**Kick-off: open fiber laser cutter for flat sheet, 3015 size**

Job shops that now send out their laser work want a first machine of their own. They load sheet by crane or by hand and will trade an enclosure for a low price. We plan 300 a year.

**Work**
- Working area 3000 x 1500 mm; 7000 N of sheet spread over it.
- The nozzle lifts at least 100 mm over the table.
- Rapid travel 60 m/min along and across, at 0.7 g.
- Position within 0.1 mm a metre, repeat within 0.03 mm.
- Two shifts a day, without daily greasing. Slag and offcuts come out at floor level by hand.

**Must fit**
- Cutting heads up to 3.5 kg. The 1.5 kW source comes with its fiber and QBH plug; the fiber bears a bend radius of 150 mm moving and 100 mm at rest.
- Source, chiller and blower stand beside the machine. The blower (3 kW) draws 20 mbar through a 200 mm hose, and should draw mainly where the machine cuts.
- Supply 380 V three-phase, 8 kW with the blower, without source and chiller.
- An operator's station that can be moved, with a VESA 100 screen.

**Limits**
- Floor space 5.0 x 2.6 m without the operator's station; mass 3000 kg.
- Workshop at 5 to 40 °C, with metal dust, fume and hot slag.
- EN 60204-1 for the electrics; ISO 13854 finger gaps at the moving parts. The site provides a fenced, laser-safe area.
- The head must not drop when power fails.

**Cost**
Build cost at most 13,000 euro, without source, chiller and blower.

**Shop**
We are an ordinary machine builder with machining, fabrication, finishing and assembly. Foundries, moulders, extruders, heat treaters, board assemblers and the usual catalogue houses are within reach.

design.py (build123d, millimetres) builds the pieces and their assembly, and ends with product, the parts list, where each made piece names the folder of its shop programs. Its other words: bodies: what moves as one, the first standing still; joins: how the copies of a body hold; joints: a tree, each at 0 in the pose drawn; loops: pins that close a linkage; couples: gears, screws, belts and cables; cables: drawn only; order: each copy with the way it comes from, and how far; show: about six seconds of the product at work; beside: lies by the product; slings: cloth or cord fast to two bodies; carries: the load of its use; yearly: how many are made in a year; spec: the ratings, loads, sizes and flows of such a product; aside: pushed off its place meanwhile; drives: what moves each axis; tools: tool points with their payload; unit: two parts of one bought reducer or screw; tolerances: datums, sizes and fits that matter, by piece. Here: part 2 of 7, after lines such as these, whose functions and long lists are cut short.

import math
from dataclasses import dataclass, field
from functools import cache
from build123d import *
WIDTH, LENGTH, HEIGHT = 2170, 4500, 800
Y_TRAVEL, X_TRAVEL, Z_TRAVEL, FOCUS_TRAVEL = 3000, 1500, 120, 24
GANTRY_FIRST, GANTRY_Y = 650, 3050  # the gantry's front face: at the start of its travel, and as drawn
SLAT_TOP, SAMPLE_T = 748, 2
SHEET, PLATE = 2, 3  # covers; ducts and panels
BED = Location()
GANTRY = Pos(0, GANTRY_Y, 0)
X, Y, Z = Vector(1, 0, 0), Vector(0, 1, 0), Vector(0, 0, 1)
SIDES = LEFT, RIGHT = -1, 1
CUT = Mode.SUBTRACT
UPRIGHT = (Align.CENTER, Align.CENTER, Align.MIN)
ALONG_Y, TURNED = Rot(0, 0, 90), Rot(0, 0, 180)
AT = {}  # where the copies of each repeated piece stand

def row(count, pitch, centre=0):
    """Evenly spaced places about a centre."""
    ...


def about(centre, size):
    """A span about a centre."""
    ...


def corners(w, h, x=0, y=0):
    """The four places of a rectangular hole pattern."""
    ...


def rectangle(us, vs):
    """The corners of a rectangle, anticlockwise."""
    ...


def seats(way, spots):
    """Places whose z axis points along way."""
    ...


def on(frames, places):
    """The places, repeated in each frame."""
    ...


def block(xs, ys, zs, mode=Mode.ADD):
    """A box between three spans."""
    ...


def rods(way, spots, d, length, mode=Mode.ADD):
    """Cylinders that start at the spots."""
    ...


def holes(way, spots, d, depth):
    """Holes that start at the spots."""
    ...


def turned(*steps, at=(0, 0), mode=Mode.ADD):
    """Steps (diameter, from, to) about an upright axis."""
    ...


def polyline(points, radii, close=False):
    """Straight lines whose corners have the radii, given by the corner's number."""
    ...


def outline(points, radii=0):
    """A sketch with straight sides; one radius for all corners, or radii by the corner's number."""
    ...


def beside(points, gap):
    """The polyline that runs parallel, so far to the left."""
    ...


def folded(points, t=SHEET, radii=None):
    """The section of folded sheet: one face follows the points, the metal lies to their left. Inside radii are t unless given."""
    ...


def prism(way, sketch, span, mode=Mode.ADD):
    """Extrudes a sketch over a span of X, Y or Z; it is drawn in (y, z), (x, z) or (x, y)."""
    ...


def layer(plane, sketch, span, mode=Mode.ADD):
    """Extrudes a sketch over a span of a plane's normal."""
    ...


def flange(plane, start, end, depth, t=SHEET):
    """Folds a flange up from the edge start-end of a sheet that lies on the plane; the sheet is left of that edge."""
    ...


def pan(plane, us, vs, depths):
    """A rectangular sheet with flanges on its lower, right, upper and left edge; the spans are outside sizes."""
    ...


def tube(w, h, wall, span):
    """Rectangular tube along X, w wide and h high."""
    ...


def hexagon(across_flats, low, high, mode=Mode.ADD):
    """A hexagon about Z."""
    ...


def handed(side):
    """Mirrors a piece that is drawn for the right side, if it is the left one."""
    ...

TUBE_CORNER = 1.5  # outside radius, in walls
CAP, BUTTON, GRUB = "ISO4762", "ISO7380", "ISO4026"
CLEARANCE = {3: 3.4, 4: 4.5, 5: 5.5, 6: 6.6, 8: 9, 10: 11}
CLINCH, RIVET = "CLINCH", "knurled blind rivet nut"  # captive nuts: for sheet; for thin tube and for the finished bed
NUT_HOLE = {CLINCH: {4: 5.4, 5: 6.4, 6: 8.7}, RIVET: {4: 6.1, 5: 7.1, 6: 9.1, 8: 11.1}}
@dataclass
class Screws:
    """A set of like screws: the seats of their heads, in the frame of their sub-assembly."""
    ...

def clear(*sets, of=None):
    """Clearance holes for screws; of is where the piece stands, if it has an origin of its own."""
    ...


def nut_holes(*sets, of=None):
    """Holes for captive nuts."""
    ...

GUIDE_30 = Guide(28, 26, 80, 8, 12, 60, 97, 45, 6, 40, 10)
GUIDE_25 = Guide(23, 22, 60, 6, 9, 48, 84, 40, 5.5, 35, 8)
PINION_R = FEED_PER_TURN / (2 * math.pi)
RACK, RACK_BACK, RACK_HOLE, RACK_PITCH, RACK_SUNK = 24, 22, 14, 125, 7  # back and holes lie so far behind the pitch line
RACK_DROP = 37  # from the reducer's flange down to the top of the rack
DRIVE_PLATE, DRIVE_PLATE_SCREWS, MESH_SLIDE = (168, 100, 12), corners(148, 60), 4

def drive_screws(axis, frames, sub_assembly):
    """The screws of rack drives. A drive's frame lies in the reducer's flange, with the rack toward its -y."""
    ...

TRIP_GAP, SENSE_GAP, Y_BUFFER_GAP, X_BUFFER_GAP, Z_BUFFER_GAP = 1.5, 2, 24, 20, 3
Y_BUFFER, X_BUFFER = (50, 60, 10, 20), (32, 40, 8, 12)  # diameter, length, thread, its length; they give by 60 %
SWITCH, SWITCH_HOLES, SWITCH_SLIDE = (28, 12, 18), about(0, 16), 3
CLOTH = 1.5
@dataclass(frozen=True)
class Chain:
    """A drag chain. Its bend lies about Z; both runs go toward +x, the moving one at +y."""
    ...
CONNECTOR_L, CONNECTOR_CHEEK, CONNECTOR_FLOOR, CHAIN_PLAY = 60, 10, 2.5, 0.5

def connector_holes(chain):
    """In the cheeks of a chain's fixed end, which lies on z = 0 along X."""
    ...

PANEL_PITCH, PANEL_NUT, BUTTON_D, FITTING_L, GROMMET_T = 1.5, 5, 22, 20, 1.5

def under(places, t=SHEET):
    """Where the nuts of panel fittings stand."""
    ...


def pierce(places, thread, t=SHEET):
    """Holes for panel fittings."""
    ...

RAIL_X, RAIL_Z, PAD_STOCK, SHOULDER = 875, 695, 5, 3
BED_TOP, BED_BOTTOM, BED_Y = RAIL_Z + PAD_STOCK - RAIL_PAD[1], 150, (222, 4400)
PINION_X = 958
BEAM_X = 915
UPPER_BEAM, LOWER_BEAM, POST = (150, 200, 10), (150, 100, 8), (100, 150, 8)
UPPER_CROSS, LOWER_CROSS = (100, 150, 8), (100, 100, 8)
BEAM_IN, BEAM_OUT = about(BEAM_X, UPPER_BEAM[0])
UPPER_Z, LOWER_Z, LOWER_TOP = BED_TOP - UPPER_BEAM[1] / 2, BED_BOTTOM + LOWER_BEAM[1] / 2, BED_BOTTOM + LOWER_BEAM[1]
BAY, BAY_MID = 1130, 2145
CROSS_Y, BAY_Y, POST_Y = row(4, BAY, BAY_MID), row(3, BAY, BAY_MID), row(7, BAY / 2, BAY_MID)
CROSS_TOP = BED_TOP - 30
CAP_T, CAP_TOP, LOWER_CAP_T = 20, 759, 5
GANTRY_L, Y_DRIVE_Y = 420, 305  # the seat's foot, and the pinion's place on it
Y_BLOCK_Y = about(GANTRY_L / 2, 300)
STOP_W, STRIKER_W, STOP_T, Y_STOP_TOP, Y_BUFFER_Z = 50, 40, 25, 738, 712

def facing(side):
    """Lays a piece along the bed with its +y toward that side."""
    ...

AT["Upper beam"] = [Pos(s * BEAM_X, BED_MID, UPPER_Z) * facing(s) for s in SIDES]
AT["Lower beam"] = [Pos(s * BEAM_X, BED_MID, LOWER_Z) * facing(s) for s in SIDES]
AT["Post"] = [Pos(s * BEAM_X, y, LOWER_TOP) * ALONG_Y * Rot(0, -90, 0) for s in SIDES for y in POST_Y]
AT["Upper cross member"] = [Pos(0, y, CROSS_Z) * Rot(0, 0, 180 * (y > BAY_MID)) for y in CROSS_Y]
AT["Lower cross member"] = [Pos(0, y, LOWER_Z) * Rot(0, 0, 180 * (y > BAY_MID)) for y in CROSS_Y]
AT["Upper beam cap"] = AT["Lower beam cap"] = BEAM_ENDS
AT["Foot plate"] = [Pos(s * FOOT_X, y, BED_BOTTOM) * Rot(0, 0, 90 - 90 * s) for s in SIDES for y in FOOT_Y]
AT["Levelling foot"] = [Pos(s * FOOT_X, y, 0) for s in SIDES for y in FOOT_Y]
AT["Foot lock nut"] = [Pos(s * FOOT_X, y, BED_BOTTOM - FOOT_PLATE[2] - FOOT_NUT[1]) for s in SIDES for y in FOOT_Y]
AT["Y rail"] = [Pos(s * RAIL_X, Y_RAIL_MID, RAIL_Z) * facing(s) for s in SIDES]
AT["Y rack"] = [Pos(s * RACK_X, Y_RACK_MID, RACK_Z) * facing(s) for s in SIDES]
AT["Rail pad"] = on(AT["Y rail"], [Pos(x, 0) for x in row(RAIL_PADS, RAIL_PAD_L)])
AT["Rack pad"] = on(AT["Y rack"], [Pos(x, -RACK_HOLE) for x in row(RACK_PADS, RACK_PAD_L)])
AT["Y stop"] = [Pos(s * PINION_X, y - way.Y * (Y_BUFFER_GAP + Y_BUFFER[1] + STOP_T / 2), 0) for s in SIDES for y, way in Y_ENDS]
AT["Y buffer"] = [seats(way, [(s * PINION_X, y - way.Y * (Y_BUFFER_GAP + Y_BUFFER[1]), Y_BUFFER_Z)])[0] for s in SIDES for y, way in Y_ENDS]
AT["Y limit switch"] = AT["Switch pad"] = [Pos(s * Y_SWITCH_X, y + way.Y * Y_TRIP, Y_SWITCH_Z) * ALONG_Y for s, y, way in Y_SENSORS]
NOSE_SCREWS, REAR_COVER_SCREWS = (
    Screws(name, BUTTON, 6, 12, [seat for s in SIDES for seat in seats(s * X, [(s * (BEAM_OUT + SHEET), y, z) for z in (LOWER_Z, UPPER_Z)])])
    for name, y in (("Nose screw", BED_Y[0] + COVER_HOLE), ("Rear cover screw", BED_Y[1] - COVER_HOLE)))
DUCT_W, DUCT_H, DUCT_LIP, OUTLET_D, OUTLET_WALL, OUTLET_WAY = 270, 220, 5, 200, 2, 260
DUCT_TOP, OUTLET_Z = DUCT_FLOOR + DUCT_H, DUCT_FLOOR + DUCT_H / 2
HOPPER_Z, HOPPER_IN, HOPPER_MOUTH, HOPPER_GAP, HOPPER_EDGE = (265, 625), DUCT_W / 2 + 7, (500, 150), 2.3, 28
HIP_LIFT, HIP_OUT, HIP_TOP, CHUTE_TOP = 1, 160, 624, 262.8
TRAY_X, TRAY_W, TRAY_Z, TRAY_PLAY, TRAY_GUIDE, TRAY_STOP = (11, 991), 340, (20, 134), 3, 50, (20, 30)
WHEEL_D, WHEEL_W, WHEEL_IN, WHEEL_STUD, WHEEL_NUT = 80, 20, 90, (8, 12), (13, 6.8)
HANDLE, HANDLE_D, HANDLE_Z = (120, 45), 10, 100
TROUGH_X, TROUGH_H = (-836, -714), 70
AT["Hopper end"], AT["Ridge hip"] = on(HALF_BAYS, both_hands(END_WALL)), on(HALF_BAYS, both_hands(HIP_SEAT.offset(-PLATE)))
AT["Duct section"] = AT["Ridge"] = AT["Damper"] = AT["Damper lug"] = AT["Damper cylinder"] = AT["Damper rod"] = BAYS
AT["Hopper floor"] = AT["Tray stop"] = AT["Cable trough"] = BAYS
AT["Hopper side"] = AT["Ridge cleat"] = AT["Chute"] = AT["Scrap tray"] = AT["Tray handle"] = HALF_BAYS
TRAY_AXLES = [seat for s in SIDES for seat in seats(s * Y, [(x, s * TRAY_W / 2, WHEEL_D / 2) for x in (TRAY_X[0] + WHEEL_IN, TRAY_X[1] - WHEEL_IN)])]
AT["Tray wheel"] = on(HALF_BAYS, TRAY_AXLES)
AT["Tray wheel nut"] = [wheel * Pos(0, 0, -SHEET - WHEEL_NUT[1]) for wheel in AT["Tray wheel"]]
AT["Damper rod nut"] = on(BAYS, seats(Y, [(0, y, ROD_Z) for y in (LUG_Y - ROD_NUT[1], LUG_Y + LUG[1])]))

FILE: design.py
@cache
def make_chute():
    """Leads from both hoppers' mouths down to the hopper floor; a bay's front and rear half meet in the middle."""
    x, y = HOPPER_MOUTH
    with BuildPart() as chute:
        prism(Z, folded([(-x, 0), (-x, y), (x, y), (x, 0)], PLATE), (BED_BOTTOM, CHUTE_TOP))
        block((1 - HOPPER_IN, HOPPER_IN - 1), about(0, BAY), (LOWER_TOP, CHUTE_TOP), CUT)
    return chute.part


@cache
def make_hopper_floor():
    """Covers both trays of a bay and guides them between its flanges, so that the blower draws from the table."""
    half, low = TRAY_W / 2 + TRAY_PLAY + PLATE, BED_BOTTOM - TRAY_GUIDE
    with BuildPart() as floor:
        prism(X, folded([(half, low), (half, BED_BOTTOM), (-half, BED_BOTTOM), (-half, low)], PLATE), (-BEAM_OUT, BEAM_OUT))
        for s in SIDES:
            prism(Z, outline(rectangle((s * TRAY_STOP[0], s * HOPPER_MOUTH[0]), about(0, 2 * HOPPER_MOUTH[1])), 5), (low, BED_BOTTOM), CUT)
    return floor.part


@cache
def make_tray_stop():
    top = BED_BOTTOM - PLATE
    with BuildPart() as stop:
        block(about(0, TRAY_STOP[0]), about(0, TRAY_W), (top - TRAY_STOP[1], top))
    return stop.part


@cache
def make_scrap_tray():
    """Rolls out on the floor, under the skirt."""
    with BuildPart() as tray:
        pan(Plane.XY.offset(TRAY_Z[0]), TRAY_X, about(0, TRAY_W), [TRAY_Z[1] - TRAY_Z[0]] * 4)
        pierce(TRAY_AXLES, WHEEL_STUD[0])
    return tray.part


@cache
def make_tray_wheel():
    """Stud, bearing and wheel as one body"""
    with BuildPart() as wheel:
        turned((WHEEL_STUD[0], -WHEEL_STUD[1], 0), (WHEEL_D, 4, 4 + WHEEL_W))
        hexagon(17, 0, 4)
    return wheel.part


@cache
def make_tray_handle():
    width, reach = HANDLE
    bow = [(TRAY_X[1] + x, y, HANDLE_Z) for x, y in ((0, -width / 2), (reach, -width / 2), (reach, width / 2), (0, width / 2))]
    with BuildPart() as handle:
        with BuildSketch(Plane(bow[0], z_dir=X)):
            Circle(HANDLE_D / 2)
        sweep(path=polyline(bow, {1: 15, 2: 15}))
    return handle.part


@cache
def make_cable_trough():
    """Carries the cables, the hoses and the fiber along one bay, from cross member to cross member."""
    left, right = TROUGH_X
    with BuildPart() as trough:
        prism(Y, folded([(left, LOWER_TOP + TROUGH_H), (left, LOWER_TOP), (right, LOWER_TOP), (right, LOWER_TOP + TROUGH_H)]), about(0, BAY - 2))
    return trough.part


# ---------------------------------------------------------------- slat table
TABLE_TUBE, TABLE_IN, TABLE_Y = (40, 80, 3), 790, (350, 3870)
TABLE_TOP, TABLE_OUT = CROSS_TOP + TABLE_TUBE[1], TABLE_IN + TABLE_TUBE[0]
SLATS, SLAT_PITCH, SLAT_T, SLAT_H, SLAT_L = 53, 65, 3, 80, 1570
SLAT_TEETH, TOOTH_H, TOOTH_TIP = 50, 16, 2
SLAT_Y = row(SLATS, SLAT_PITCH, sum(TABLE_Y) / 2)
COMB_PITCH, COMB_T, COMB_TOP, SLOT_PLAY = 460, 5, 716, 0.4
COMB_X = row(4, COMB_PITCH)
SHIELD_H, SHIELD_PLAY, SHIELD_END = 16, 0.5, 6
LONG_SHIELD, SHORT_SHIELD = COMB_PITCH - COMB_T - 2 * SHIELD_END, TABLE_IN - COMB_X[-1] - COMB_T / 2 - 2 * SHIELD_END
APRON_Y = 172
BALL_X, BALL_PITCH, BALL_H, BALL_FLANGE = row(4, 342), 56, 29, 2
APRON_STUD_X, APRON_STUD, APRON_STUD_THREAD, APRON_STUD_SHANK, APRON_STUD_CHAMFERS = 680, (16, 22), 6, 12, (2, 0.8)
SAMPLE_X, SAMPLE_Y = (40, 520), (430, 3830)
SAMPLE_HOLES = [(305, 640, 165), (305, 850, 165), (160, 1120, 85)]
STAR_AT, STAR_R = (125, 570), (62, 26)
APRON_TOP = TABLE_TOP + SHEET

AT["Table side"] = [Pos(s * (TABLE_IN + TABLE_TUBE[0] / 2), sum(TABLE_Y) / 2, CROSS_TOP + TABLE_TUBE[1] / 2) * ALONG_Y for s in SIDES]
TABLE_FRONT, TABLE_REAR = (Pos(0, y, CROSS_TOP + TABLE_TUBE[1] / 2) for y in TABLE_Y)
AT["Slat comb"] = [Pos(x, 0, 0) for x in COMB_X]
AT["Long beam shield"] = [Pos(x, y, CROSS_TOP) for y in CROSS_Y[1:3] for x in row(3, COMB_PITCH)]
AT["Short beam shield"] = [Pos(s * (TABLE_IN - SHIELD_END - SHORT_SHIELD / 2), y, CROSS_TOP) for y in CROSS_Y[1:3] for s in SIDES]
AT["Slat"] = [Pos(0, y, SLAT_TOP) for y in SLAT_Y]
AT["Ball unit"] = [Pos(x, TABLE_Y[0], APRON_TOP) for x in BALL_X]
APRON_STUD_AT = Pos(APRON_STUD_X, TABLE_Y[0], APRON_TOP)
BALL_SCREWS = Screws("Ball unit screw", BUTTON, 5, 12, on(AT["Ball unit"], [Pos(x, 0, BALL_FLANGE) for x in about(0, BALL_PITCH)]),
                     BED, RIVET, BALL_FLANGE + SHEET, TABLE_TUBE[2])
DECK_SCREWS = Screws("Deck screw", BUTTON, 5, 10, seats(Z, [(x, TABLE_Y[1], APRON_TOP) for x in row(4, 480)]), nut=RIVET, wall=TABLE_TUBE[2])


@cache
def make_table_side():
    with BuildPart() as side:
        tube(*TABLE_TUBE, about(0, TABLE_Y[1] - TABLE_Y[0] + TABLE_TUBE[0]))
    return side.part


def make_table_end(front):
    with BuildPart() as end:
        tube(*TABLE_TUBE, (-TABLE_IN, TABLE_IN))
        if front:
            nut_holes(BALL_SCREWS, of=TABLE_FRONT)
            holes(-Z, [(APRON_STUD_X, 0, TABLE_TUBE[1] / 2)], NUT_HOLE[RIVET][APRON_STUD_THREAD], TABLE_TUBE[2])
        else:
            nut_holes(DECK_SCREWS, of=TABLE_REAR)
    return end.part


@cache
def make_slat_comb():
    with BuildPart() as comb:
        with BuildSketch() as side:
            add(outline(rectangle((TABLE_Y[0] + TABLE_TUBE[0] / 2, TABLE_Y[1] - TABLE_TUBE[0] / 2), (CROSS_TOP, COMB_TOP))))
            with Locations(*[(y, SLAT_TOP - SLAT_H / 2) for y in SLAT_Y]):
                Rectangle(SLAT_T + SLOT_PLAY, SLAT_H, mode=CUT)
        prism(X, side.sketch, about(0, COMB_T))
    return comb.part


@cache
def make_beam_shield(length):
    """Lies loose on a cross member between the combs, takes the spent beam and the slag, and is renewed with the slats."""
    half = UPPER_CROSS[0] / 2 + SHIELD_PLAY + PLATE
    with BuildPart() as shield:
        prism(X, folded([(half, PLATE - SHIELD_H), (half, PLATE), (-half, PLATE), (-half, PLATE - SHIELD_H)], PLATE), about(0, length))
    return shield.part


@cache
def make_slat():
    pitch = SLAT_L / SLAT_TEETH
    teeth = [p for x in row(SLAT_TEETH, pitch) for p in ((x - pitch / 2, -TOOTH_H), (x - TOOTH_TIP / 2, 0), (x + TOOTH_TIP / 2, 0))]
    with BuildPart() as slat:
        prism(Y, outline([(-SLAT_L / 2, -SLAT_H), (SLAT_L / 2, -SLAT_H), (SLAT_L / 2, -TOOTH_H), *teeth[::-1]]), about(0, SLAT_T))
    return slat.part


def make_apron():
    rear = TABLE_Y[0] + TABLE_TUBE[0] / 2
    with BuildPart() as apron:
        prism(Z, outline(rectangle((-TABLE_OUT, TABLE_OUT), (APRON_Y, rear)), 3), (TABLE_TOP, APRON_TOP))
        clear(BALL_SCREWS)
        turned((CLEARANCE[APRON_STUD_THREAD], TABLE_TOP, APRON_TOP), at=(APRON_STUD_X, TABLE_Y[0]), mode=CUT)
    return apron.part


@cache
def make_ball_unit():
    with BuildPart() as unit:
        with BuildSketch():
            Ellipse(BALL_PITCH / 2 + 8, 20)
        extrude(amount=BALL_FLANGE)
        with Locations((0, 0, BALL_FLANGE)):
            Cone(19, 15, 17, align=UPRIGHT)
        with Locations((0, 0, BALL_H - 12.7)):
            Sphere(12.7)
        holes(Z, [(x, 0, 0) for x in about(0, BALL_PITCH)], CLEARANCE[5], BALL_FLANGE)
    return unit.part


def make_apron_stud():
    """Holds the apron's right end down, and stays under the crowns of the balls."""
    with BuildPart() as stud:
        turned((APRON_STUD[0], 0, APRON_STUD[1]), (APRON_STUD_THREAD, -APRON_STUD_SHANK, 0))
        chamfer(stud.edges().sort_by(Axis.Z)[-1], APRON_STUD_CHAMFERS[0])
        chamfer(stud.edges().sort_by(Axis.Z)[0], APRON_STUD_CHAMFERS[1])
    return stud.part


def make_sample_sheet():
    star = [(STAR_AT[0] + STAR_R[k % 2] * math.sin(k * math.pi / 5), STAR_AT[1] - STAR_R[k % 2] * math.cos(k * math.pi / 5)) for k in range(10)]
    span = (SLAT_TOP, SLAT_TOP + SAMPLE_T)
    with BuildPart() as sample:
        prism(Z, outline(rectangle(SAMPLE_X, SAMPLE_Y)), span)
        prism(Z, outline(star), span, CUT)
        for x, y, d in SAMPLE_HOLES:
            turned((d, *span), at=(x, y), mode=CUT)
    return sample.part


# ---------------------------------------------------------------- orange rails and side skirts
BAND, BAND_RADIUS = (50, 20, 2), 70
LEAN, SLOPE = 9, 12
BAND_FOOT, KNEE_Y, SEAM_Y, SEAM = (70, 102), 730, (1860, 3050), 2
SKIRT_X, SKIRT_BOTTOM, SKIRT_RETURN = WIDTH / 2 - 2, 140, 25
BAND_X, BAND_IN = WIDTH / 2 - BAND[0] / 2, WIDTH / 2 - BAND[0]
TOP_FLANGE, END_FLANGE = SKIRT_X - BAND_IN, SKIRT_X - BEAM_OUT - 5
SKIRT_BRACKET_W, SKIRT_BRACKET_Y, SKIRT_SCREW_Z = 50, (400, 900, 1760, 1960, 2455, 2950, 3150, 3690, 4230), (LOWER_Z, 560)
BRACKET_NECK, BRACKET_TOP = ((BEAM_OUT + 40, 640), (BAND_IN + 18, 663)), 770  # a bracket narrows, a finger's gap off the gantry's foot and guard, and ends under the rail
VENTS, VENT_SIZE, VENT_PITCH, VENT_FIRST, VENT_TILT = (12, 2), (38, 9), (54, 42), (135, 528), 60
SIDE_LATCH = (1140, 280)
TRIM_TOP, TRIM_PEAK, TRIM_RISE = 38, 68, (345, 400, 770, 850)  # top and peak are measured up the nose from the rails' foot, the rise across it
Y_TRAY_Z, Y_TRAY_Y, Y_TRAY_OUT, Y_TRAY_LIP, Y_TRAY_WALL_END = 400, (260, 2460), 1227, 32, 2230
CABLE_SLOT_Y, CABLE_SLOT = 2340, (130, 44, 10)

UP_THE_NOSE = Vector(-math.sin(math.radians(LEAN)), math.cos(math.radians(LEAN)))
UP_THE_SLOPE = Vector(math.cos(math.radians(SLOPE)), math.sin(math.radians(SLOPE)))
NOSE_RUN = (Vector(KNEE_Y, HEIGHT) - Vector(BAND_FOOT)).cross(UP_THE_SLOPE).Z / UP_THE_NOSE.cross(UP_THE_SLOPE).Z
BAND_CORNER = tuple(Vector(BAND_FOOT) + UP_THE_NOSE * NOSE_RUN)[:2]
FRONT_LINE = [BAND_FOOT, BAND_CORNER, (KNEE_Y, HEIGHT), (SEAM_Y[0] - SEAM / 2, HEIGHT)]  # the rails' outer edge, in (y, z)
MIDDLE_LINE = [(SEAM_Y[0] + SEAM / 2, HEIGHT), (SEAM_Y[1] - SEAM / 2, HEIGHT)]
REAR_LINE = [(SEAM_Y[1] + SEAM / 2, HEIGHT), (LENGTH, HEIGHT), (LENGTH, SKIRT_BOTTOM)]
LEFT_SKIRT = Plane.YZ.offset(-SKIRT_X)


def nose_plane(y, z):
    """The leaning front face through (y, z): x across, y up the face, z outward."""
    return Plane((0, y, z), x_dir=X, z_dir=(0, -UP_THE_NOSE.Y, UP_THE_NOSE.X))


def band_seats(line, shares):
    """Screws up through a skirt's flanges into its rail: for each straight, the shares of its length."""
    inner = [Vector(0, *p) for p in beside(line, -BAND[1] - SHEET)]
    return [seats((b - a).cross(X).normalized(), [a + (b - a) * share + X * s * BAND_X])[0]
            for s in SIDES for a, b, some in zip(inner, inner[1:], shares) for share in some]


TRIM_PLANE = nose_plane(*BAND_FOOT)
FRONT_BAND_SCREWS = Screws("Front rail screw", BUTTON, 5, 12, band_seats(FRONT_LINE, [(0.2, 0.6), (0.5,), (0.1, 0.9)]), nut=RIVET)
MIDDLE_BAND_SCREWS = Screws("Middle rail screw", BUTTON, 5, 12, band_seats(MIDDLE_LINE, [(0.1, 0.9)]), nut=RIVET)
REAR_BAND_SCREWS = Screws("Rear rail screw", BUTTON, 5, 12, band_seats(REAR_LINE, [(0.1, 0.85), (0.8,)]), nut=RIVET)
TRIM_SCREWS = Screws("Trim screw", BUTTON, 4, 12, [seat for s in SIDES for seat in on(
    [TRIM_PLANE.location], seats(-s * X, [(s * (BAND_IN - SHEET), v, -BAND[1] / 2) for v in (12, 28)]))], nut=RIVET)
SKIRT_SCREWS = Screws("Skirt screw", BUTTON, 6, 12, [
    seat for s in SIDES for seat in seats(s * X, [(s * SKIRT_X, y, z) for y in SKIRT_BRACKET_Y for z in SKIRT_SCREW_Z])], nut=RIVET, wall=PLATE)
Y_TRAY_SCREWS = Screws("Y chain tray screw", BUTTON, 6, 16, seats(-X, [(-SKIRT_X - SHEET, y, Y_TRAY_Z + 18) for y in POST_Y[:4]]))
TRAY_STANDOFF_L = SKIRT_X - SHEET - BEAM_X - POST[0] / 2
AT["Short skirt bracket"], AT["Skirt bracket"] = (
    [Pos(0, y, 0) * Rot(0, 0, 90 - 90 * s) for s in SIDES for y in ys] for ys in (SKIRT_BRACKET_Y[:1], SKIRT_BRACKET_Y[1:]))
AT["Tray standoff"] = [seat * Pos(0, 0, -2 * SHEET) for seat in Y_TRAY_SCREWS.at]
AT["Middle rail"] = AT["Rear rail"] = [Pos(s * BAND_X, 0, 0) for s in SIDES]
FRONT_RAIL_AT = {s: Pos(s * BAND_X, 0, 0) for s in SIDES}
SIDE_LATCH_AT = Plane((SKIRT_X, *SIDE_LATCH), x_dir=Y, z_dir=X).location
TRIM_TUBE, TRIM_TUBE_L = (30, 20, 2), 1800  # stiffens the trim against a kick
TRIM_TUBE_AT = TRIM_PLANE.location * Pos(0, SHEET + TRIM_TUBE[0] / 2, -SHEET - TRIM_TUBE[1] / 2)


@cache
def make_skirt_bracket(tall):
    """A channel: one flange is welded to both beams, the other takes a skirt. The tall one backs it up to the rail, against someone who leans there."""
    front, rear = about(0, SKIRT_BRACKET_W)
    (_, knee), (neck, _) = BRACKET_NECK
    with BuildPart() as bracket:
        points = [(BEAM_OUT, rear), (BEAM_OUT, front), (SKIRT_X - SHEET, front), (SKIRT_X - SHEET, rear)]
        prism(Z, folded(points, PLATE), (SKIRT_SCREW_Z[0] - 30, BRACKET_TOP if tall else SKIRT_SCREW_Z[1] + 30))
        if tall:
            prism(Y, outline([(BEAM_OUT, knee), *BRACKET_NECK, (neck, BRACKET_TOP), (BEAM_OUT, BRACKET_TOP)]), (front, rear), CUT)
        nut_holes(SKIRT_SCREWS, of=AT["Skirt bracket"][0])
    return bracket.part


def band_path(line):
    """The centre line of a rail."""
    return [Vector(0, *p) for p in beside(line, -BAND[1] / 2)]


def bent_band(line):
    """Rectangular tube, bent along a line."""
    path, (w, h, wall) = band_path(line), BAND
    with BuildSketch(Plane(path[0], x_dir=X, z_dir=path[1] - path[0])) as section:
        RectangleRounded(w, h, TUBE_CORNER * wall)
        RectangleRounded(w - 2 * wall, h - 2 * wall, (TUBE_CORNER - 1) * wall, mode=CUT)
    sweep(section.sketch, polyline(path, dict.fromkeys(range(1, len(path) - 1), BAND_RADIUS)))


def make_front_rail(side):
    with BuildPart() as rail:
        bent_band(FRONT_LINE)
        nut_holes(FRONT_BAND_SCREWS, TRIM_SCREWS, of=FRONT_RAIL_AT[side])
    return rail.part


@cache
def make_middle_rail():
    with BuildPart() as rail:
        bent_band(MIDDLE_LINE)
        nut_holes(MIDDLE_BAND_SCREWS, of=AT["Middle rail"][0])
    return rail.part


@cache
def make_rear_rail():
    with BuildPart() as rail:
        bent_band(REAR_LINE)
        nut_holes(REAR_BAND_SCREWS, of=AT["Rear rail"][0])
    return rail.part


def skirt_edge(line):
    """Where a skirt's flat face ends under its rail."""
    return [Vector(p) for p in beside(line, -BAND[1] - 2 * SHEET)]


SKIRT_LOW = SKIRT_BOTTOM + 2 * SHEET
SKIRT_CORNER = BAND_RADIUS - BAND[1] / 2 - 2 * SHEET


def make_front_skirt(side):
    foot, corner, knee, end = skirt_edge(FRONT_LINE)
    foot += UP_THE_NOSE * ((SKIRT_LOW - foot.Y) / UP_THE_NOSE.Y)
    rear = Vector(end.X, SKIRT_LOW)
    with BuildPart() as skirt:
        layer(LEFT_SKIRT, outline([foot, rear, end, knee, corner], {3: SKIRT_CORNER, 4: SKIRT_CORNER}), (0, SHEET))
        flange(LEFT_SKIRT, foot + X * 10, rear, SKIRT_RETURN)
        flange(LEFT_SKIRT, end, knee + X * 12, TOP_FLANGE)
        flange(LEFT_SKIRT, knee - UP_THE_SLOPE * 12, corner + UP_THE_SLOPE * 60, TOP_FLANGE)
        flange(LEFT_SKIRT, corner - UP_THE_NOSE * 60, foot + UP_THE_NOSE * 5, END_FLANGE)
        with BuildSketch(LEFT_SKIRT):
            with Locations(*[Vector(VENT_FIRST) + UP_THE_SLOPE * (k * VENT_PITCH[0]) + UP_THE_NOSE * (j * VENT_PITCH[1])
                             for k in range(VENTS[0]) for j in range(VENTS[1])]):
                SlotOverall(*VENT_SIZE, rotation=VENT_TILT)
        extrude(amount=SHEET, mode=CUT)
        handed(-side)
        clear(FRONT_BAND_SCREWS, SKIRT_SCREWS, Y_TRAY_SCREWS)
        if side == RIGHT:
            pierce([SIDE_LATCH_AT], BUTTON_D)
    return skirt.part


def make_middle_skirt(side):
    with BuildPart() as skirt:
        pan(LEFT_SKIRT, [y for y, _ in MIDDLE_LINE], (SKIRT_BOTTOM, HEIGHT - BAND[1]), (SKIRT_RETURN, 0, TOP_FLANGE, 0))
        handed(-side)
        clear(MIDDLE_BAND_SCREWS, SKIRT_SCREWS, Y_TRAY_SCREWS)
        if side == LEFT:
            layer(LEFT_SKIRT, outline(rectangle(about(CABLE_SLOT_Y, CABLE_SLOT[0]), about(Y_CHAIN_LOW, CABLE_SLOT[1])), CABLE_SLOT[2]), (0, SHEET), CUT)
    return skirt.part


def make_rear_skirt(side):
    start, corner, _ = skirt_edge(REAR_LINE)
    front, rear = Vector(start.X, SKIRT_LOW), Vector(corner.X, SKIRT_LOW)
    with BuildPart() as skirt:
        layer(LEFT_SKIRT, outline([front, rear, corner, start], {2: SKIRT_CORNER}), (0, SHEET))
        flange(LEFT_SKIRT, front, rear - X * 5, SKIRT_RETURN)
        flange(LEFT_SKIRT, rear + Y * 5, corner - Y * 62, END_FLANGE)
        flange(LEFT_SKIRT, corner - X * 62, start, TOP_FLANGE)
        handed(-side)
        clear(REAR_BAND_SCREWS, SKIRT_SCREWS)
    return skirt.part


def make_front_trim():
    """The orange bar under the nose, with its raised stretch on the right."""
    inward = Plane(TRIM_PLANE.origin, x_dir=-X, z_dir=-TRIM_PLANE.z_dir)
    end, low = BAND_IN - 2 * SHEET, 2 * SHEET
    rise = [(-x, v) for x, v in zip(TRIM_RISE, (TRIM_TOP, TRIM_PEAK, TRIM_PEAK, TRIM_TOP))]
    with BuildPart() as trim:
        layer(inward, outline([(-end, low), (end, low), (end, TRIM_TOP), *rise, (-end, TRIM_TOP)]), (0, SHEET))
        flange(inward, (-end, low), (end, low), BAND[1])
        flange(inward, (end, low), (end, TRIM_TOP), BAND[1])
        flange(inward, (-end, TRIM_TOP), (-end, low), BAND[1])
        clear(TRIM_SCREWS)
    return trim.part


def make_trim_tube():
    with BuildPart() as backing:
        tube(*TRIM_TUBE, about(0, TRIM_TUBE_L))
    return backing.part


# ---------------------------------------------------------------- nose, door and step
NOSE_FOOT, LEDGE_Z, LEDGE_END, NOSE_RADIUS, CHEEK_END = (67, 173), 628, 170, 50, 335
STEP_Y, STEP_RADIUS, TAB_Y, STEP_CHEEK_X, STEP_CHEEK_END = 140, 20, 198, 1030, 565  # the cheeks end a finger's gap ahead of the gantry's feet, even on crushed buffers
DOOR_W, DOOR_V, DOOR_LAP = 1870, (26, 365), 15  # v is measured up the nose's face
GASKET_W, GASKET_T, DOOR_GAP = 10, 3, 2  # the shut door squeezes its gasket by a third
DOOR_FACE = DOOR_GAP + SHEET
DOOR_TUBE, DOOR_TUBE_L, DOOR_TUBE_V = (20, 20, 2), 1810, (70, 255)  # a frame behind the sheet keeps it flat
LATCH_X, LATCH_V, LATCH_FACE, LATCH_L, CAM_REACH, LATCH_PLAY = row(3, 825), 316, 36, 16, 46, 0.1
HINGE_X, HINGE_D, HINGE_L, HINGE_LIFT, HINGE_DROP = about(0, 1300), 10, 40, DOOR_FACE + 3.5, 7
NOSE_PLANE = nose_plane(*NOSE_FOOT)
NOSE_CORNER = (NOSE_FOOT[0] - (LEDGE_Z - NOSE_FOOT[1]) * math.tan(math.radians(LEAN)), LEDGE_Z)
AT["Nose cheek"] = [Pos(s * (BEAM_OUT + SHEET / 2), 0, 0) for s in SIDES]
AT["Step cheek"] = [Pos(s * (STEP_CHEEK_X + SHEET / 2), 0, 0) for s in SIDES]
DOOR_LATCHES = on([NOSE_PLANE.location], [Pos(x, LATCH_V, DOOR_FACE) for x in LATCH_X])
CHEEK_SCREWS = Screws("Step cheek screw", BUTTON, 6, 12, [seats(s * X, [(s * (STEP_CHEEK_X + SHEET), STEP_CHEEK_END - 40, LEDGE_Z + 14)])[0] for s in SIDES])
CHEEK_STANDOFF_L = STEP_CHEEK_X - BEAM_OUT
AT["Cheek standoff"] = [seat * Pos(0, 0, -SHEET) for seat in CHEEK_SCREWS.at]
# Two damped gas stays pull with 120 N each: 12 N m on the shut door against 4 of its weight, 22 on the level one against 24. Their stroke ends there
STAY_V, STAY_TOP, STAY_LUG, DOOR_OPEN = 120, (180, 520), 32, 90 - LEAN
STAY_PIN, STAY_EYE, STAY_BARREL, STAY_BORE, STAY_ROD, STAY_PISTON = (8, 12, 6, 11), (16, 11.6), (19, 20, 200), 15, 8, (35, 47)  # the pin is to ISO 7379
BAR, RIB_X, RIB_DEPTH = DOOR_TUBE[0], (DOOR_TUBE_L - DOOR_TUBE[0]) / 2, DOOR_GAP - DOOR_TUBE[1] / 2
INTO_NOSE = NOSE_PLANE.location * Rot(0, 180, 0)
AT["Door tube"] = on([NOSE_PLANE.location], [Pos(0, v, RIB_DEPTH) for v in DOOR_TUBE_V])
AT["Door rib"] = on([NOSE_PLANE.location], [Pos(s * RIB_X, STAY_V, RIB_DEPTH) for s in SIDES])
AT["Stay lug"] = [Pos(s * RIB_X, *STAY_TOP) for s in SIDES]
AT["Stay pin"] = [seats(-s * X, [place.position - X * s * BAR / 2])[0] for name in ("Stay lug", "Door rib") for s, place in zip(SIDES, AT[name])]
STAY_EYES = [(pin * Pos(0, 0, STAY_PIN[1] / 2)).position for pin in AT["Stay pin"]]  # the upper pair, then the lower
AT["Stay barrel"] = AT["Stay rod"] = [Plane(top, x_dir=X, z_dir=low - top).location for top, low in zip(STAY_EYES, STAY_EYES[2:])]
DOOR_AXIS = Axis(NOSE_PLANE.from_local_coords((0, DOOR_V[0] - HINGE_DROP, HINGE_LIFT)), X)
STAY_SHUT, STAY_OPEN = (DOOR_AXIS.position + (STAY_EYES[2] - DOOR_AXIS.position).rotate(Axis.X, angle) - STAY_EYES[0] for angle in (0, DOOR_OPEN))
STAY_STROKE = STAY_OPEN.length - STAY_SHUT.length
AT["Latch housing"] = [*DOOR_LATCHES, SIDE_LATCH_AT]
AT["Latch cam"] = [*DOOR_LATCHES, SIDE_LATCH_AT * TURNED]
AT["Latch knob"] = DOOR_LATCHES
AT["Latch nut"] = under(AT["Latch housing"])
AT["Hinge pin half"] = AT["Hinge socket half"] = on([NOSE_PLANE.location], [
    Plane((x, DOOR_V[0] - HINGE_DROP, HINGE_LIFT), x_dir=Y, z_dir=-side * X).location for side, x in zip(SIDES, HINGE_X)])


def make_nose_cover():
    with BuildPart() as nose:
        prism(X, folded([(LEDGE_END, LEDGE_Z), NOSE_CORNER, NOSE_FOOT, (NOSE_FOOT[0] + 40, NOSE_FOOT[1])], radii={1: NOSE_RADIUS}), (-BEAM_OUT, BEAM_OUT))
        opening = rectangle(about(0, DOOR_W - 2 * DOOR_LAP), (DOOR_V[0] + DOOR_LAP, DOOR_V[1] - DOOR_LAP))
        layer(NOSE_PLANE, outline(opening, 10), (-SHEET, 0), CUT)
    return nose.part


@cache
def make_nose_cheek():
    with BuildPart() as cheek:
        prism(X, outline([(CHEEK_END, LEDGE_Z), NOSE_CORNER, NOSE_FOOT, (CHEEK_END, NOSE_FOOT[1])], {1: NOSE_RADIUS + SHEET, 2: 2 * SHEET}), about(0, SHEET))
        clear(NOSE_SCREWS, of=AT["Nose cheek"][0])
    return cheek.part


def make_step_cover():
    """Rises from the ledge to the apron; its two tabs close the bellows' ends."""
    top = TABLE_TOP - SHEET
    with BuildPart() as step:
        profile = [(TAB_Y - 2 * SHEET, TABLE_TOP), (STEP_Y, TABLE_TOP), (STEP_Y, LEDGE_Z), (LEDGE_END - 5, LEDGE_Z)]
        prism(X, folded(profile, radii={1: STEP_RADIUS}), (-STEP_CHEEK_X, STEP_CHEEK_X))
        for s in SIDES:
            prism(X, folded([(TAB_Y - 10, top), (TAB_Y, top), (TAB_Y, BELLOWS_TOP)]), (s * BELLOWS_X[0], s * STEP_CHEEK_X))
    return step.part


@cache
def make_step_cheek():
    points = [(STEP_Y, LEDGE_Z), (STEP_CHEEK_END, LEDGE_Z), (STEP_CHEEK_END, BELLOWS_TOP), (TAB_Y - 2 * SHEET, BELLOWS_TOP), (STEP_Y, TABLE_TOP - 8)]
    with BuildPart() as cheek:
        prism(X, outline(points, {4: STEP_RADIUS}), about(0, SHEET))
        clear(CHEEK_SCREWS, of=AT["Step cheek"][0])
    return cheek.part


def make_door():
    with BuildPart() as door:
        layer(NOSE_PLANE, outline(rectangle(about(0, DOOR_W), DOOR_V), 5), (DOOR_GAP, DOOR_FACE))
        pierce(DOOR_LATCHES, BUTTON_D)
    return door.part


def make_door_gasket():
    def ring(inset):
        return outline(rectangle(about(0, DOOR_W - 2 * inset), (DOOR_V[0] + inset, DOOR_V[1] - inset)), 25 - inset)

    with BuildPart() as gasket:
        layer(NOSE_PLANE, ring(3), (0, GASKET_T))
        layer(NOSE_PLANE, ring(3 + GASKET_W), (0, GASKET_T), CUT)
    return gasket.part


@cache
def make_door_tube():
    with BuildPart() as rail:
        tube(*DOOR_TUBE, about(0, DOOR_TUBE_L))
    return rail.part


@cache
def make_stay_bar(span):
    """Square bar along Y, tapped across for a stay's pin: the door's rib, and the lug on the bed."""
    with BuildPart() as bar:
        block(about(0, BAR), span, about(0, BAR))
        holes(X, [(-BAR / 2, 0, 0)], STAY_PIN[2], BAR)
    return bar.part


def make_door_rib():
    return make_stay_bar((DOOR_TUBE_V[0] + BAR / 2 - STAY_V, DOOR_TUBE_V[1] - BAR / 2 - STAY_V))


def make_stay_lug():
    root = BED_Y[0] - CAP_T - STAY_TOP[0]
    return make_stay_bar((root - STAY_LUG, root))


@cache
def make_stay_pin():
    d, length, thread, tip = STAY_PIN
    with BuildPart() as pin:
        turned((thread, -tip, 0), (d, 0, length), (13, length, length + 5.5))
        hexagon(4, length + 2, length + 5.5, CUT)
    return pin.part


def stay_eye(z):
    d, width = STAY_EYE
    rods(X, [(-width / 2, 0, z)], d, width)
    holes(X, [(-width / 2, 0, z)], STAY_PIN[0] + 0.1, width)


@cache
def make_stay_barrel():
    """It hangs along Z from its eye."""
    with BuildPart() as barrel:
        turned((STAY_ROD, 5, STAY_BARREL[1]), STAY_BARREL)
        stay_eye(0)
        turned((STAY_BORE, STAY_PISTON[0], STAY_PISTON[1] + STAY_STROKE), (STAY_ROD + 0.1, STAY_PISTON[0], STAY_BARREL[2]), mode=CUT)
    return barrel.part


@cache
def make_stay_rod():
    with BuildPart() as rod:
        turned((STAY_BORE - 0.1, *STAY_PISTON), (STAY_ROD, STAY_PISTON[0], STAY_SHUT.length - 5))
        stay_eye(STAY_SHUT.length)
    return rod.part


@cache
def make_latch_housing():
    with BuildPart() as housing:
        prism(Z, outline(rectangle(*[about(0, LATCH_FACE)] * 2), 4), (0, 4))
        turned((BUTTON_D, -LATCH_L, 0))
        turned((12.1, -LATCH_L, 4), mode=CUT)
    return housing.part


@cache
def make_latch_cam():
    """Key spindle with its cranked tongue, which points up when it is locked."""
    back, grip = -LATCH_L - 0.1, -DOOR_FACE - SHEET - LATCH_PLAY
    with BuildPart() as cam:
        turned((12, back, 3.5))
        prism(X, folded([(-10, back - 3), (19, back - 3), (27, grip - 3), (CAM_REACH, grip - 3)], 3), about(0, 18))
        block(about(0, 2), about(0, 9), (0, 4), CUT)
    return cam.part


@cache
def make_latch_knob():
    """A wing with a lock, by which the door is pulled open"""
    with BuildPart() as knob:
        turned((11.9, 3.5, 4.2), (22, 4.2, 16))
        prism(Z, outline(rectangle(about(0, 8), about(0, 34)), 3), (8, 20))
        block(about(0, 2), about(0, 9), (0, 3.5))
        block(about(0, 2), about(0, 8), (14, 20), CUT)
    return knob.part


def make_latch_keeper():
    """Stands on the lower beam; the side latch's tongue turns in behind it."""
    with BuildPart() as keeper:
        wall = SKIRT_X - DOOR_FACE
        prism(Y, folded([(BEAM_OUT, LOWER_Z + 10), (wall, LOWER_Z + 10), (wall, SIDE_LATCH[1] - 33)]), about(SIDE_LATCH[0], 50))
    return keeper.part


@cache
def make_hinge_half(pin):
    """A weld-on bullet hinge."""
    with BuildPart() as half:
        if pin:
            turned((HINGE_D, -HINGE_L, 0), (6, 0, HINGE_L / 2))
            block(about(0, 6), about(0, 2 * HINGE_LIFT), (-HINGE_L, 0))
        else:
            turned((HINGE_D, 0.2, HINGE_L))
            block((0, HINGE_DROP + 10), about(0, 2 * (HINGE_LIFT - DOOR_FACE)), (0.2, HINGE_L))
            turned((6.1, 0, HINGE_L / 2 + 1), mode=CUT)
    return half.part


# ---------------------------------------------------------------- rear cover and service panel
REAR_Y, REAR_TOP, REAR_SIDE = LENGTH - BAND[1], 768, (193, 660)  # the side flanges' depth and height
REAR_PLANE = Plane((0, REAR_Y, 0), x_dir=X, z_dir=-Y)
SERVICE_X, SERVICE_Z, SERVICE_LAP = (-820, -300), (250, 695), 25
SERVICE_FACE = REAR_Y + PLATE
BULKHEADS = dict(zip(("water in", "water out", "oxygen", "nitrogen", "air"), [(-700, 320), (-640, 320), (-560, 320), (-500, 320), (-380, 320)]))
SOCKETS = dict(zip(("Source socket", "Chiller socket", "Blower socket"), [(x, 430) for x in row(3, 70, -470)]))
SOCKET_SIZES = dict(zip(SOCKETS, [(22, 26, 16), (16, 19, 14), (32, 38, 17)]))  # thread, shell, height: no plug fits another's socket
NICHE_X, NICHE_Z, NICHE_WINDOW, NICHE_LAP, NICHE_DEPTH = -215, 395, (90, 210), 10, 70  # the air filter is read, set and drained from outside
NICHE_AT = Plane((NICHE_X, REAR_Y - SHEET - NICHE_DEPTH, NICHE_Z), x_dir=-X, z_dir=Y).location
MAINS_GLAND, FIBER_GLAND, MAIN_SWITCH = (-760, 430), (-760, 320), (-650, 630)
GLAND_THREAD, FIBER_GLAND_THREAD, BULKHEAD_THREAD = 25, 40, 16  # the fiber comes with its plug, which passes its gland's hole


def on_service_panel(spots):
    return seats(Y, [(x, SERVICE_FACE, z) for x, z in spots])


FITTINGS = ("Bulkhead", *SOCKETS, "Mains gland", "Fiber gland")
AT.update(zip(FITTINGS, map(on_service_panel, (BULKHEADS.values(), *zip(SOCKETS.values()), [MAINS_GLAND], [FIBER_GLAND]))))
AT.update({f"{name} nut": under(AT[name], PLATE) for name in FITTINGS})
MAIN_SWITCH_AT = on_service_panel([MAIN_SWITCH])[0]
MAIN_SWITCH_HOLES = [(-24, 24, 0), (24, -24, 0)]
MAIN_SWITCH_SCREWS = Screws("Main switch screw", CAP, 4, 12, on([MAIN_SWITCH_AT], [Pos(x, y, 6) for x, y, _ in MAIN_SWITCH_HOLES]), BED, CLINCH, 6, PLATE)
SERVICE_SCREWS = Screws("Service panel screw", BUTTON, 5, 10, on_service_panel(
    corners(SERVICE_X[1] - SERVICE_X[0] - SERVICE_LAP, SERVICE_Z[1] - SERVICE_Z[0] - SERVICE_LAP, sum(SERVICE_X) / 2, sum(SERVICE_Z) / 2)), nut=CLINCH, grip=PLATE)
DECK_REAR_SCREWS = Screws("Deck rear screw", BUTTON, 5, 10, seats(Y, [(x, REAR_Y, TABLE_TOP - 16) for x in row(3, 700)]), nut=CLINCH)


def make_rear_cover():
    half, low, high = BEAM_OUT - SHEET, SKIRT_LOW, REAR_TOP - 2 * SHEET
    with BuildPart() as cover:
        layer(REAR_PLANE, outline(rectangle((-half, half), (low, high))), (0, SHEET))
        flange(REAR_PLANE, (-half, low), (half, low), SKIRT_RETURN)
        flange(REAR_PLANE, (half, high), (-half, high), REAR_Y - BED_Y[1])
        flange(REAR_PLANE, (half, BED_BOTTOM + 10), (half, REAR_SIDE[1]), REAR_SIDE[0])
        flange(REAR_PLANE, (-half, REAR_SIDE[1]), (-half, BED_BOTTOM + 10), REAR_SIDE[0])
        opening = rectangle((SERVICE_X[0] + SERVICE_LAP, SERVICE_X[1] - SERVICE_LAP), (SERVICE_Z[0] + SERVICE_LAP, SERVICE_Z[1] - SERVICE_LAP))
        layer(REAR_PLANE, outline(opening, 10), (0, SHEET), CUT)
        holes(-Y, [(0, REAR_Y, OUTLET_Z)], OUTLET_WAY, SHEET)
        layer(REAR_PLANE, outline(rectangle(about(NICHE_X, NICHE_WINDOW[0]), about(NICHE_Z, NICHE_WINDOW[1])), 15), (0, SHEET), CUT)
        clear(REAR_COVER_SCREWS, DECK_REAR_SCREWS)
        nut_holes(SERVICE_SCREWS)
    return cover.part


def make_regulator_niche():
    """Welded behind the rear cover's window; the hoses pass its open ends."""
    half, high = NICHE_WINDOW[0] / 2 + NICHE_LAP, NICHE_WINDOW[1] + 2 * NICHE_LAP
    with BuildPart() as niche:
        prism(Y, folded([(-half, NICHE_DEPTH), (-half, -PLATE), (half, -PLATE), (half, NICHE_DEPTH)], PLATE), about(0, high))
        nut_holes(REGULATOR_SCREWS)
    return niche.part


def make_rear_deck():
    end = REAR_Y - SHEET
    with BuildPart() as deck:
        prism(X, folded([(end, TABLE_TOP - 30), (end, APRON_TOP), (TABLE_Y[1] - TABLE_TUBE[0] / 2, APRON_TOP)]), (-TABLE_OUT, TABLE_OUT))
        clear(DECK_SCREWS)
        nut_holes(DECK_REAR_SCREWS)
    return deck.part

def make_service_panel():
    with BuildPart() as panel:
        prism(Y, outline(rectangle(SERVICE_X, SERVICE_Z), 6), (REAR_Y, SERVICE_FACE))
        pierce(AT["Bulkhead"], BULKHEAD_THREAD, PLATE)
        for name, (thread, *_) in SOCKET_SIZES.items():
            pierce(AT[name], thread, PLATE)
        pierce(AT["Mains gland"], GLAND_THREAD, PLATE)
        pierce(AT["Fiber gland"], FIBER_GLAND_THREAD, PLATE)
        pierce([MAIN_SWITCH_AT], 46, PLATE)
        clear(SERVICE_SCREWS)
        nut_holes(MAIN_SWITCH_SCREWS)
    return panel.part


def make_main_switch():
    with BuildPart() as switch:
        prism(Z, outline(rectangle(*[about(0, 64)] * 2), 5), (0, 6))
        turned((45, -70, 0), (40, 6, 10))
        block(about(0, 12), about(0, 44), (10, 17))
        holes(Z, MAIN_SWITCH_HOLES, CLEARANCE[4], 6)
    return switch.part


# ---------------------------------------------------------------- Y bellows and Y chain
BELLOWS_X, BELLOWS_BOTTOM, BELLOWS_TOP, Y_PLEAT, Y_PLEATS = (835, 1020), 698, 765, 20, 100
BELLOWS_MID, BELLOWS_W = sum(BELLOWS_X) / 2, BELLOWS_X[1] - BELLOWS_X[0]
FRAME_OFF = 2 * SHEET  # from the face that carries a bellows frame to the cloth
FRONT_BELLOWS_Y = (BED_Y[0] + FRAME_OFF, GANTRY_Y - FRAME_OFF)
REAR_BELLOWS_Y = (GANTRY_Y + GANTRY_L + FRAME_OFF, BED_Y[1] - FRAME_OFF)
AT["Y front bellows"], AT["Y rear bellows"] = ([Pos(s * BELLOWS_MID, y, BELLOWS_BOTTOM) * ALONG_Y for s in SIDES] for y, _ in (FRONT_BELLOWS_Y, REAR_BELLOWS_Y))
FIXED_FRAMES = [Pos(s * BELLOWS_MID, y, 0) * Rot(0, 0, turn) for s in SIDES for y, turn in zip(BED_Y, (180, 0))]
MOVING_FRAMES = [Pos(s * BELLOWS_MID, y, 0) * Rot(0, 0, turn) for s in SIDES for y, turn in ((0, 0), (GANTRY_L, 180))]
AT["Y bellows frame"] = FIXED_FRAMES + on([GANTRY], MOVING_FRAMES)
FRAME_SEATS = [Pos(x, CAP_T / 2, CAP_TOP + SHEET) for x in about(0, 70)]
Y_BELLOWS_SCREWS = Screws("Y bellows screw", BUTTON, 5, 10, on(FIXED_FRAMES, FRAME_SEATS))
Y_BELLOWS_FOOT_SCREWS = Screws("Y bellows foot screw, thread lock", BUTTON, 5, 10, on(MOVING_FRAMES, FRAME_SEATS), GANTRY)

Y_CHAIN_X, Y_CHAIN_BEND, Y_CHAIN_END, Y_CHAIN_FIXED = -1162, 1640, 120, 2060  # the moving end is measured on the gantry
Y_CHAIN = Chain(96, 44, 190, 90, GANTRY_Y + Y_CHAIN_END - Y_CHAIN_BEND, Y_CHAIN_FIXED - Y_CHAIN_BEND)
Y_CHAIN_LOW = Y_TRAY_Z + CONNECTOR_FLOOR + CHAIN_PLAY + Y_CHAIN.thick / 2
Y_CHAIN_HIGH = Y_CHAIN_LOW + 2 * Y_CHAIN.radius
Y_CHAIN_AT = Plane((Y_CHAIN_X, Y_CHAIN_BEND, Y_CHAIN_LOW + Y_CHAIN.radius), x_dir=Y, z_dir=X).location
SLOT_GROMMET_AT = Plane((SHEET - SKIRT_X, CABLE_SLOT_Y, Y_CHAIN_LOW), x_dir=Y, z_dir=X).location
Y_CHAIN_END_AT = Pos(Y_CHAIN_X, Y_CHAIN_FIXED - CONNECTOR_L / 2, Y_TRAY_Z) * ALONG_Y
Y_CHAIN_END_SCREWS = Screws("Y chain end screw", BUTTON, 5, 12, on([Y_CHAIN_END_AT * Pos(0, 0, -SHEET)], seats(-Z, connector_holes(Y_CHAIN))))


@cache
def make_y_bellows_frame():
    """The cloth is bonded to it; its flange lies on a beam cap or on a gantry foot."""
    top = CAP_TOP + SHEET
    with BuildPart() as frame:
        prism(X, folded([(CAP_T, top), (-FRAME_OFF, top), (-FRAME_OFF, BELLOWS_BOTTOM)]), about(0, BELLOWS_W))
        window = BELLOWS_W - 2 * (Y_PLEAT + CLOTH) - 1
        block(about(0, window), (-FRAME_OFF, 0), (BELLOWS_BOTTOM, Y_STOP_TOP + 2), CUT)
        clear(Y_BELLOWS_SCREWS, of=FIXED_FRAMES[0])
    return frame.part


def make_y_chain_tray():
    floor, wall = Y_TRAY_Z - SHEET, -SKIRT_X
    with BuildPart() as tray:
        prism(Y, folded([(wall - 2 * SHEET, Y_TRAY_Z), (-Y_TRAY_OUT, Y_TRAY_Z), (-Y_TRAY_OUT, Y_TRAY_Z - Y_TRAY_LIP)]), (Y_TRAY_Y[0] + 30, Y_TRAY_Y[1]))
        prism(Y, folded([(wall - 10, floor), (wall, floor), (wall, Y_TRAY_Z + Y_TRAY_LIP)]), (Y_TRAY_Y[0] + 100, Y_TRAY_WALL_END))
        top = Plane((0, 0, Y_TRAY_Z), x_dir=-X, z_dir=-Z)
        front = rectangle((SKIRT_X + 2 * SHEET, Y_TRAY_OUT - 2 * SHEET), (Y_TRAY_Y[0], Y_TRAY_Y[0] + 30))
        layer(top, outline(front, {1: 25}), (0, SHEET))
        flange(top, front[0], (front[1][0] - 28, Y_TRAY_Y[0]), Y_TRAY_LIP)
        clear(Y_TRAY_SCREWS, Y_CHAIN_END_SCREWS)
    return tray.part


# ---------------------------------------------------------------- gantry: y is measured from its front face
FOOT_BOTTOM, FOOT_STOCK = RAIL_Z + GUIDE_30.block_top, 20  # ground on both faces from this plate
FOOT_TOP, GANTRY_FOOT_X, PINION_WAY, OIL_HOLE = CAP_TOP, (843, 1026), 64, (932, 393)
BLOCK_OIL = [(RAIL_X, y + s * 42) for y, s in zip(Y_BLOCK_Y, (1, -1))]  # over the oil ports of the blocks' end caps
RISER, RISER_X, SEAT_T, STRIKER_BOTTOM = (100, 120, 10), 966, 19, 684
GIRDER_Y, GIRDER_W, GIRDER_END, GIRDER_WALL, GIRDER_FLOOR, GIRDER_ROOF, GIRDER_RIB = 120, 190, 1020, 8, 10, 16, 6
GIRDER_BOTTOM = FOOT_TOP + RISER[1] + SEAT_T
GIRDER_TOP, X_RAIL_Z, X_RAIL_Y, GIRDER_STOCK = 1020, 1022, about(GIRDER_Y, 156), 1.5
X_SEAT_W, X_RACK_SEAT_W, X_LEDGE = 26, 19, 4
GIRDER_FRONT, GIRDER_REAR = about(GIRDER_Y, GIRDER_W)
CARRIAGE_BOTTOM = X_RAIL_Z + GUIDE_25.block_top
CARRIAGE_T, CARRIAGE_HALF = 20, 88
CARRIAGE_SIDE = CARRIAGE_HALF + SHEET  # its plate ends flush with the Z cover
CARRIAGE_TOP, CARRIAGE_MID = CARRIAGE_BOTTOM + CARRIAGE_T, CARRIAGE_BOTTOM + CARRIAGE_T / 2
X_RACK_Y, X_RACK_Z = GIRDER_Y - PINION_R, CARRIAGE_TOP + DRIVE_PLATE[2] - RACK_DROP - RACK
X_RAIL_HOLES, X_RACK_HOLES = 30, 13
X_SEATS = [(X_RAIL_Y[1] - GUIDE_25.width / 2, 1, X_SEAT_W, X_RAIL_Z), (X_RACK_Y - RACK_BACK, 1, X_RACK_SEAT_W, X_RACK_Z),
           (X_RAIL_Y[0] + GUIDE_25.width / 2, -1, X_SEAT_W, X_RAIL_Z)]  # from the rear: reference face, the side of it that the seat lies on, width, height
END_T, END_TOP = 10, 1104
HOUSING_X, HOUSING_L, HOUSING_Z = (888, 1032), 400, (770, 1110)
FINGER_GAP = 25  # between a housing and the orange rail, to ISO 13854
HOUSING_NOTCH = (BAND_IN - FINGER_GAP, HEIGHT + FINGER_GAP)
HOUSING_WINDOW = ((270, 385), (HOUSING_Z[0], 1075))  # open below, so that the housing lifts off over the servo's cables
X_BELLOWS_W, X_BELLOWS_Z, X_PLEAT, X_PLEATS = 228, (1012, 1105), 17, 56
FRAME_EAR = 25  # the carriage's bellows frames stand so far over the cloth, for their screws
FASCIA_HALF, FASCIA_Z = HOUSING_X[0] - 2, (915, 995)
X_STOP_Y, X_STOP_T, X_STOP_W, X_STOP_TOP = 139, 30, 78, 1086
X_STOP_X, X_BUFFER_Y, X_BUFFER_Z = X_TRAVEL / 2 + CARRIAGE_SIDE + SHEET + X_BUFFER_GAP + X_BUFFER[1] + X_STOP_T / 2, about(0, 34), 1070
X_BLOCK_X = about(0, 88)
X_SWITCH_X = X_TRAVEL / 2 + X_BLOCK_X[1] + GUIDE_25.steel_l / 2 + TRIP_GAP
X_SWITCH_Y = X_RAIL_Y[1] - GUIDE_25.block_w / 2 - SENSE_GAP - SWITCH[1] / 2
ARM, ARM_X, ARM_Y, ARM_SCREW_Y = (25, 20), about(0, 600), (155, 486), (170, 195)  # under the chain tray
X_TRAY_Z, X_TRAY_Y, X_TRAY_LIP, X_TRAY_HALF = 900, (HOUSING_L + 2, 490), 52, 858
BOX_X, BOX_Y, BOX_Z, BOX_WALL = (-1220, -HOUSING_X[1]), (40, X_TRAY_Y[1]), (Y_CHAIN_HIGH + Y_CHAIN.thick / 2, 940), 898
PUMP_X, PUMP_W, PUMP_Z, PUMP_BRACKET_T, PUMP_GAP = 70, 220, (912, 1140), 5, FINGER_GAP  # the gap lies between its bracket and the passing Z cover
PUMP_Y, PUMP_PORT_Z = X_TRAY_Y[1] + PUMP_GAP + PUMP_BRACKET_T, 975
DISPLAY_AT, DISPLAY_T = (-940, 1040), 6

Y_DRIVES = [Pos(s * PINION_X, Y_DRIVE_Y, FOOT_TOP + DRIVE_PLATE[2]) * facing(s) for s in SIDES]
Y_DRIVE_SCREWS = drive_screws("Y", Y_DRIVES, GANTRY)
FOOT_MID = Pos(0, 0, (FOOT_BOTTOM + FOOT_TOP) / 2)
AT["Gantry foot"] = [GANTRY * FOOT_MID * Rot(0, 180, 0), GANTRY * FOOT_MID]
Y_BLOCKS = [Pos(s * RAIL_X, y, RAIL_Z) * ALONG_Y for s in SIDES for y in Y_BLOCK_Y]
AT["Y guide block"] = on([GANTRY], Y_BLOCKS)
AT["Seat riser"] = [GANTRY * Pos(s * RISER_X, GIRDER_Y, FOOT_TOP + RISER[1] / 2) * ALONG_Y for s in SIDES]
AT["Seat pad"] = [GANTRY * Pos(s * RISER_X, GIRDER_Y, GIRDER_BOTTOM) * Rot(0, 0, 90 - 90 * s) for s in SIDES]
AT["Striker"] = [GANTRY * Pos(s * PINION_X, y, 0) for s in SIDES for y in (STOP_T / 2, GANTRY_L - STOP_T / 2)]
PINION_GUARD_Z = (BED_TOP + 6, FOOT_BOTTOM)
AT["Pinion guard"] = [GANTRY * Pos(s * (BELLOWS_X[1] + PLATE / 2), 0, 0) for s in SIDES]
SEAT_HOLES, SEAT_DOWEL, DOWEL_IN = corners(56, 124), (0, -60), 14
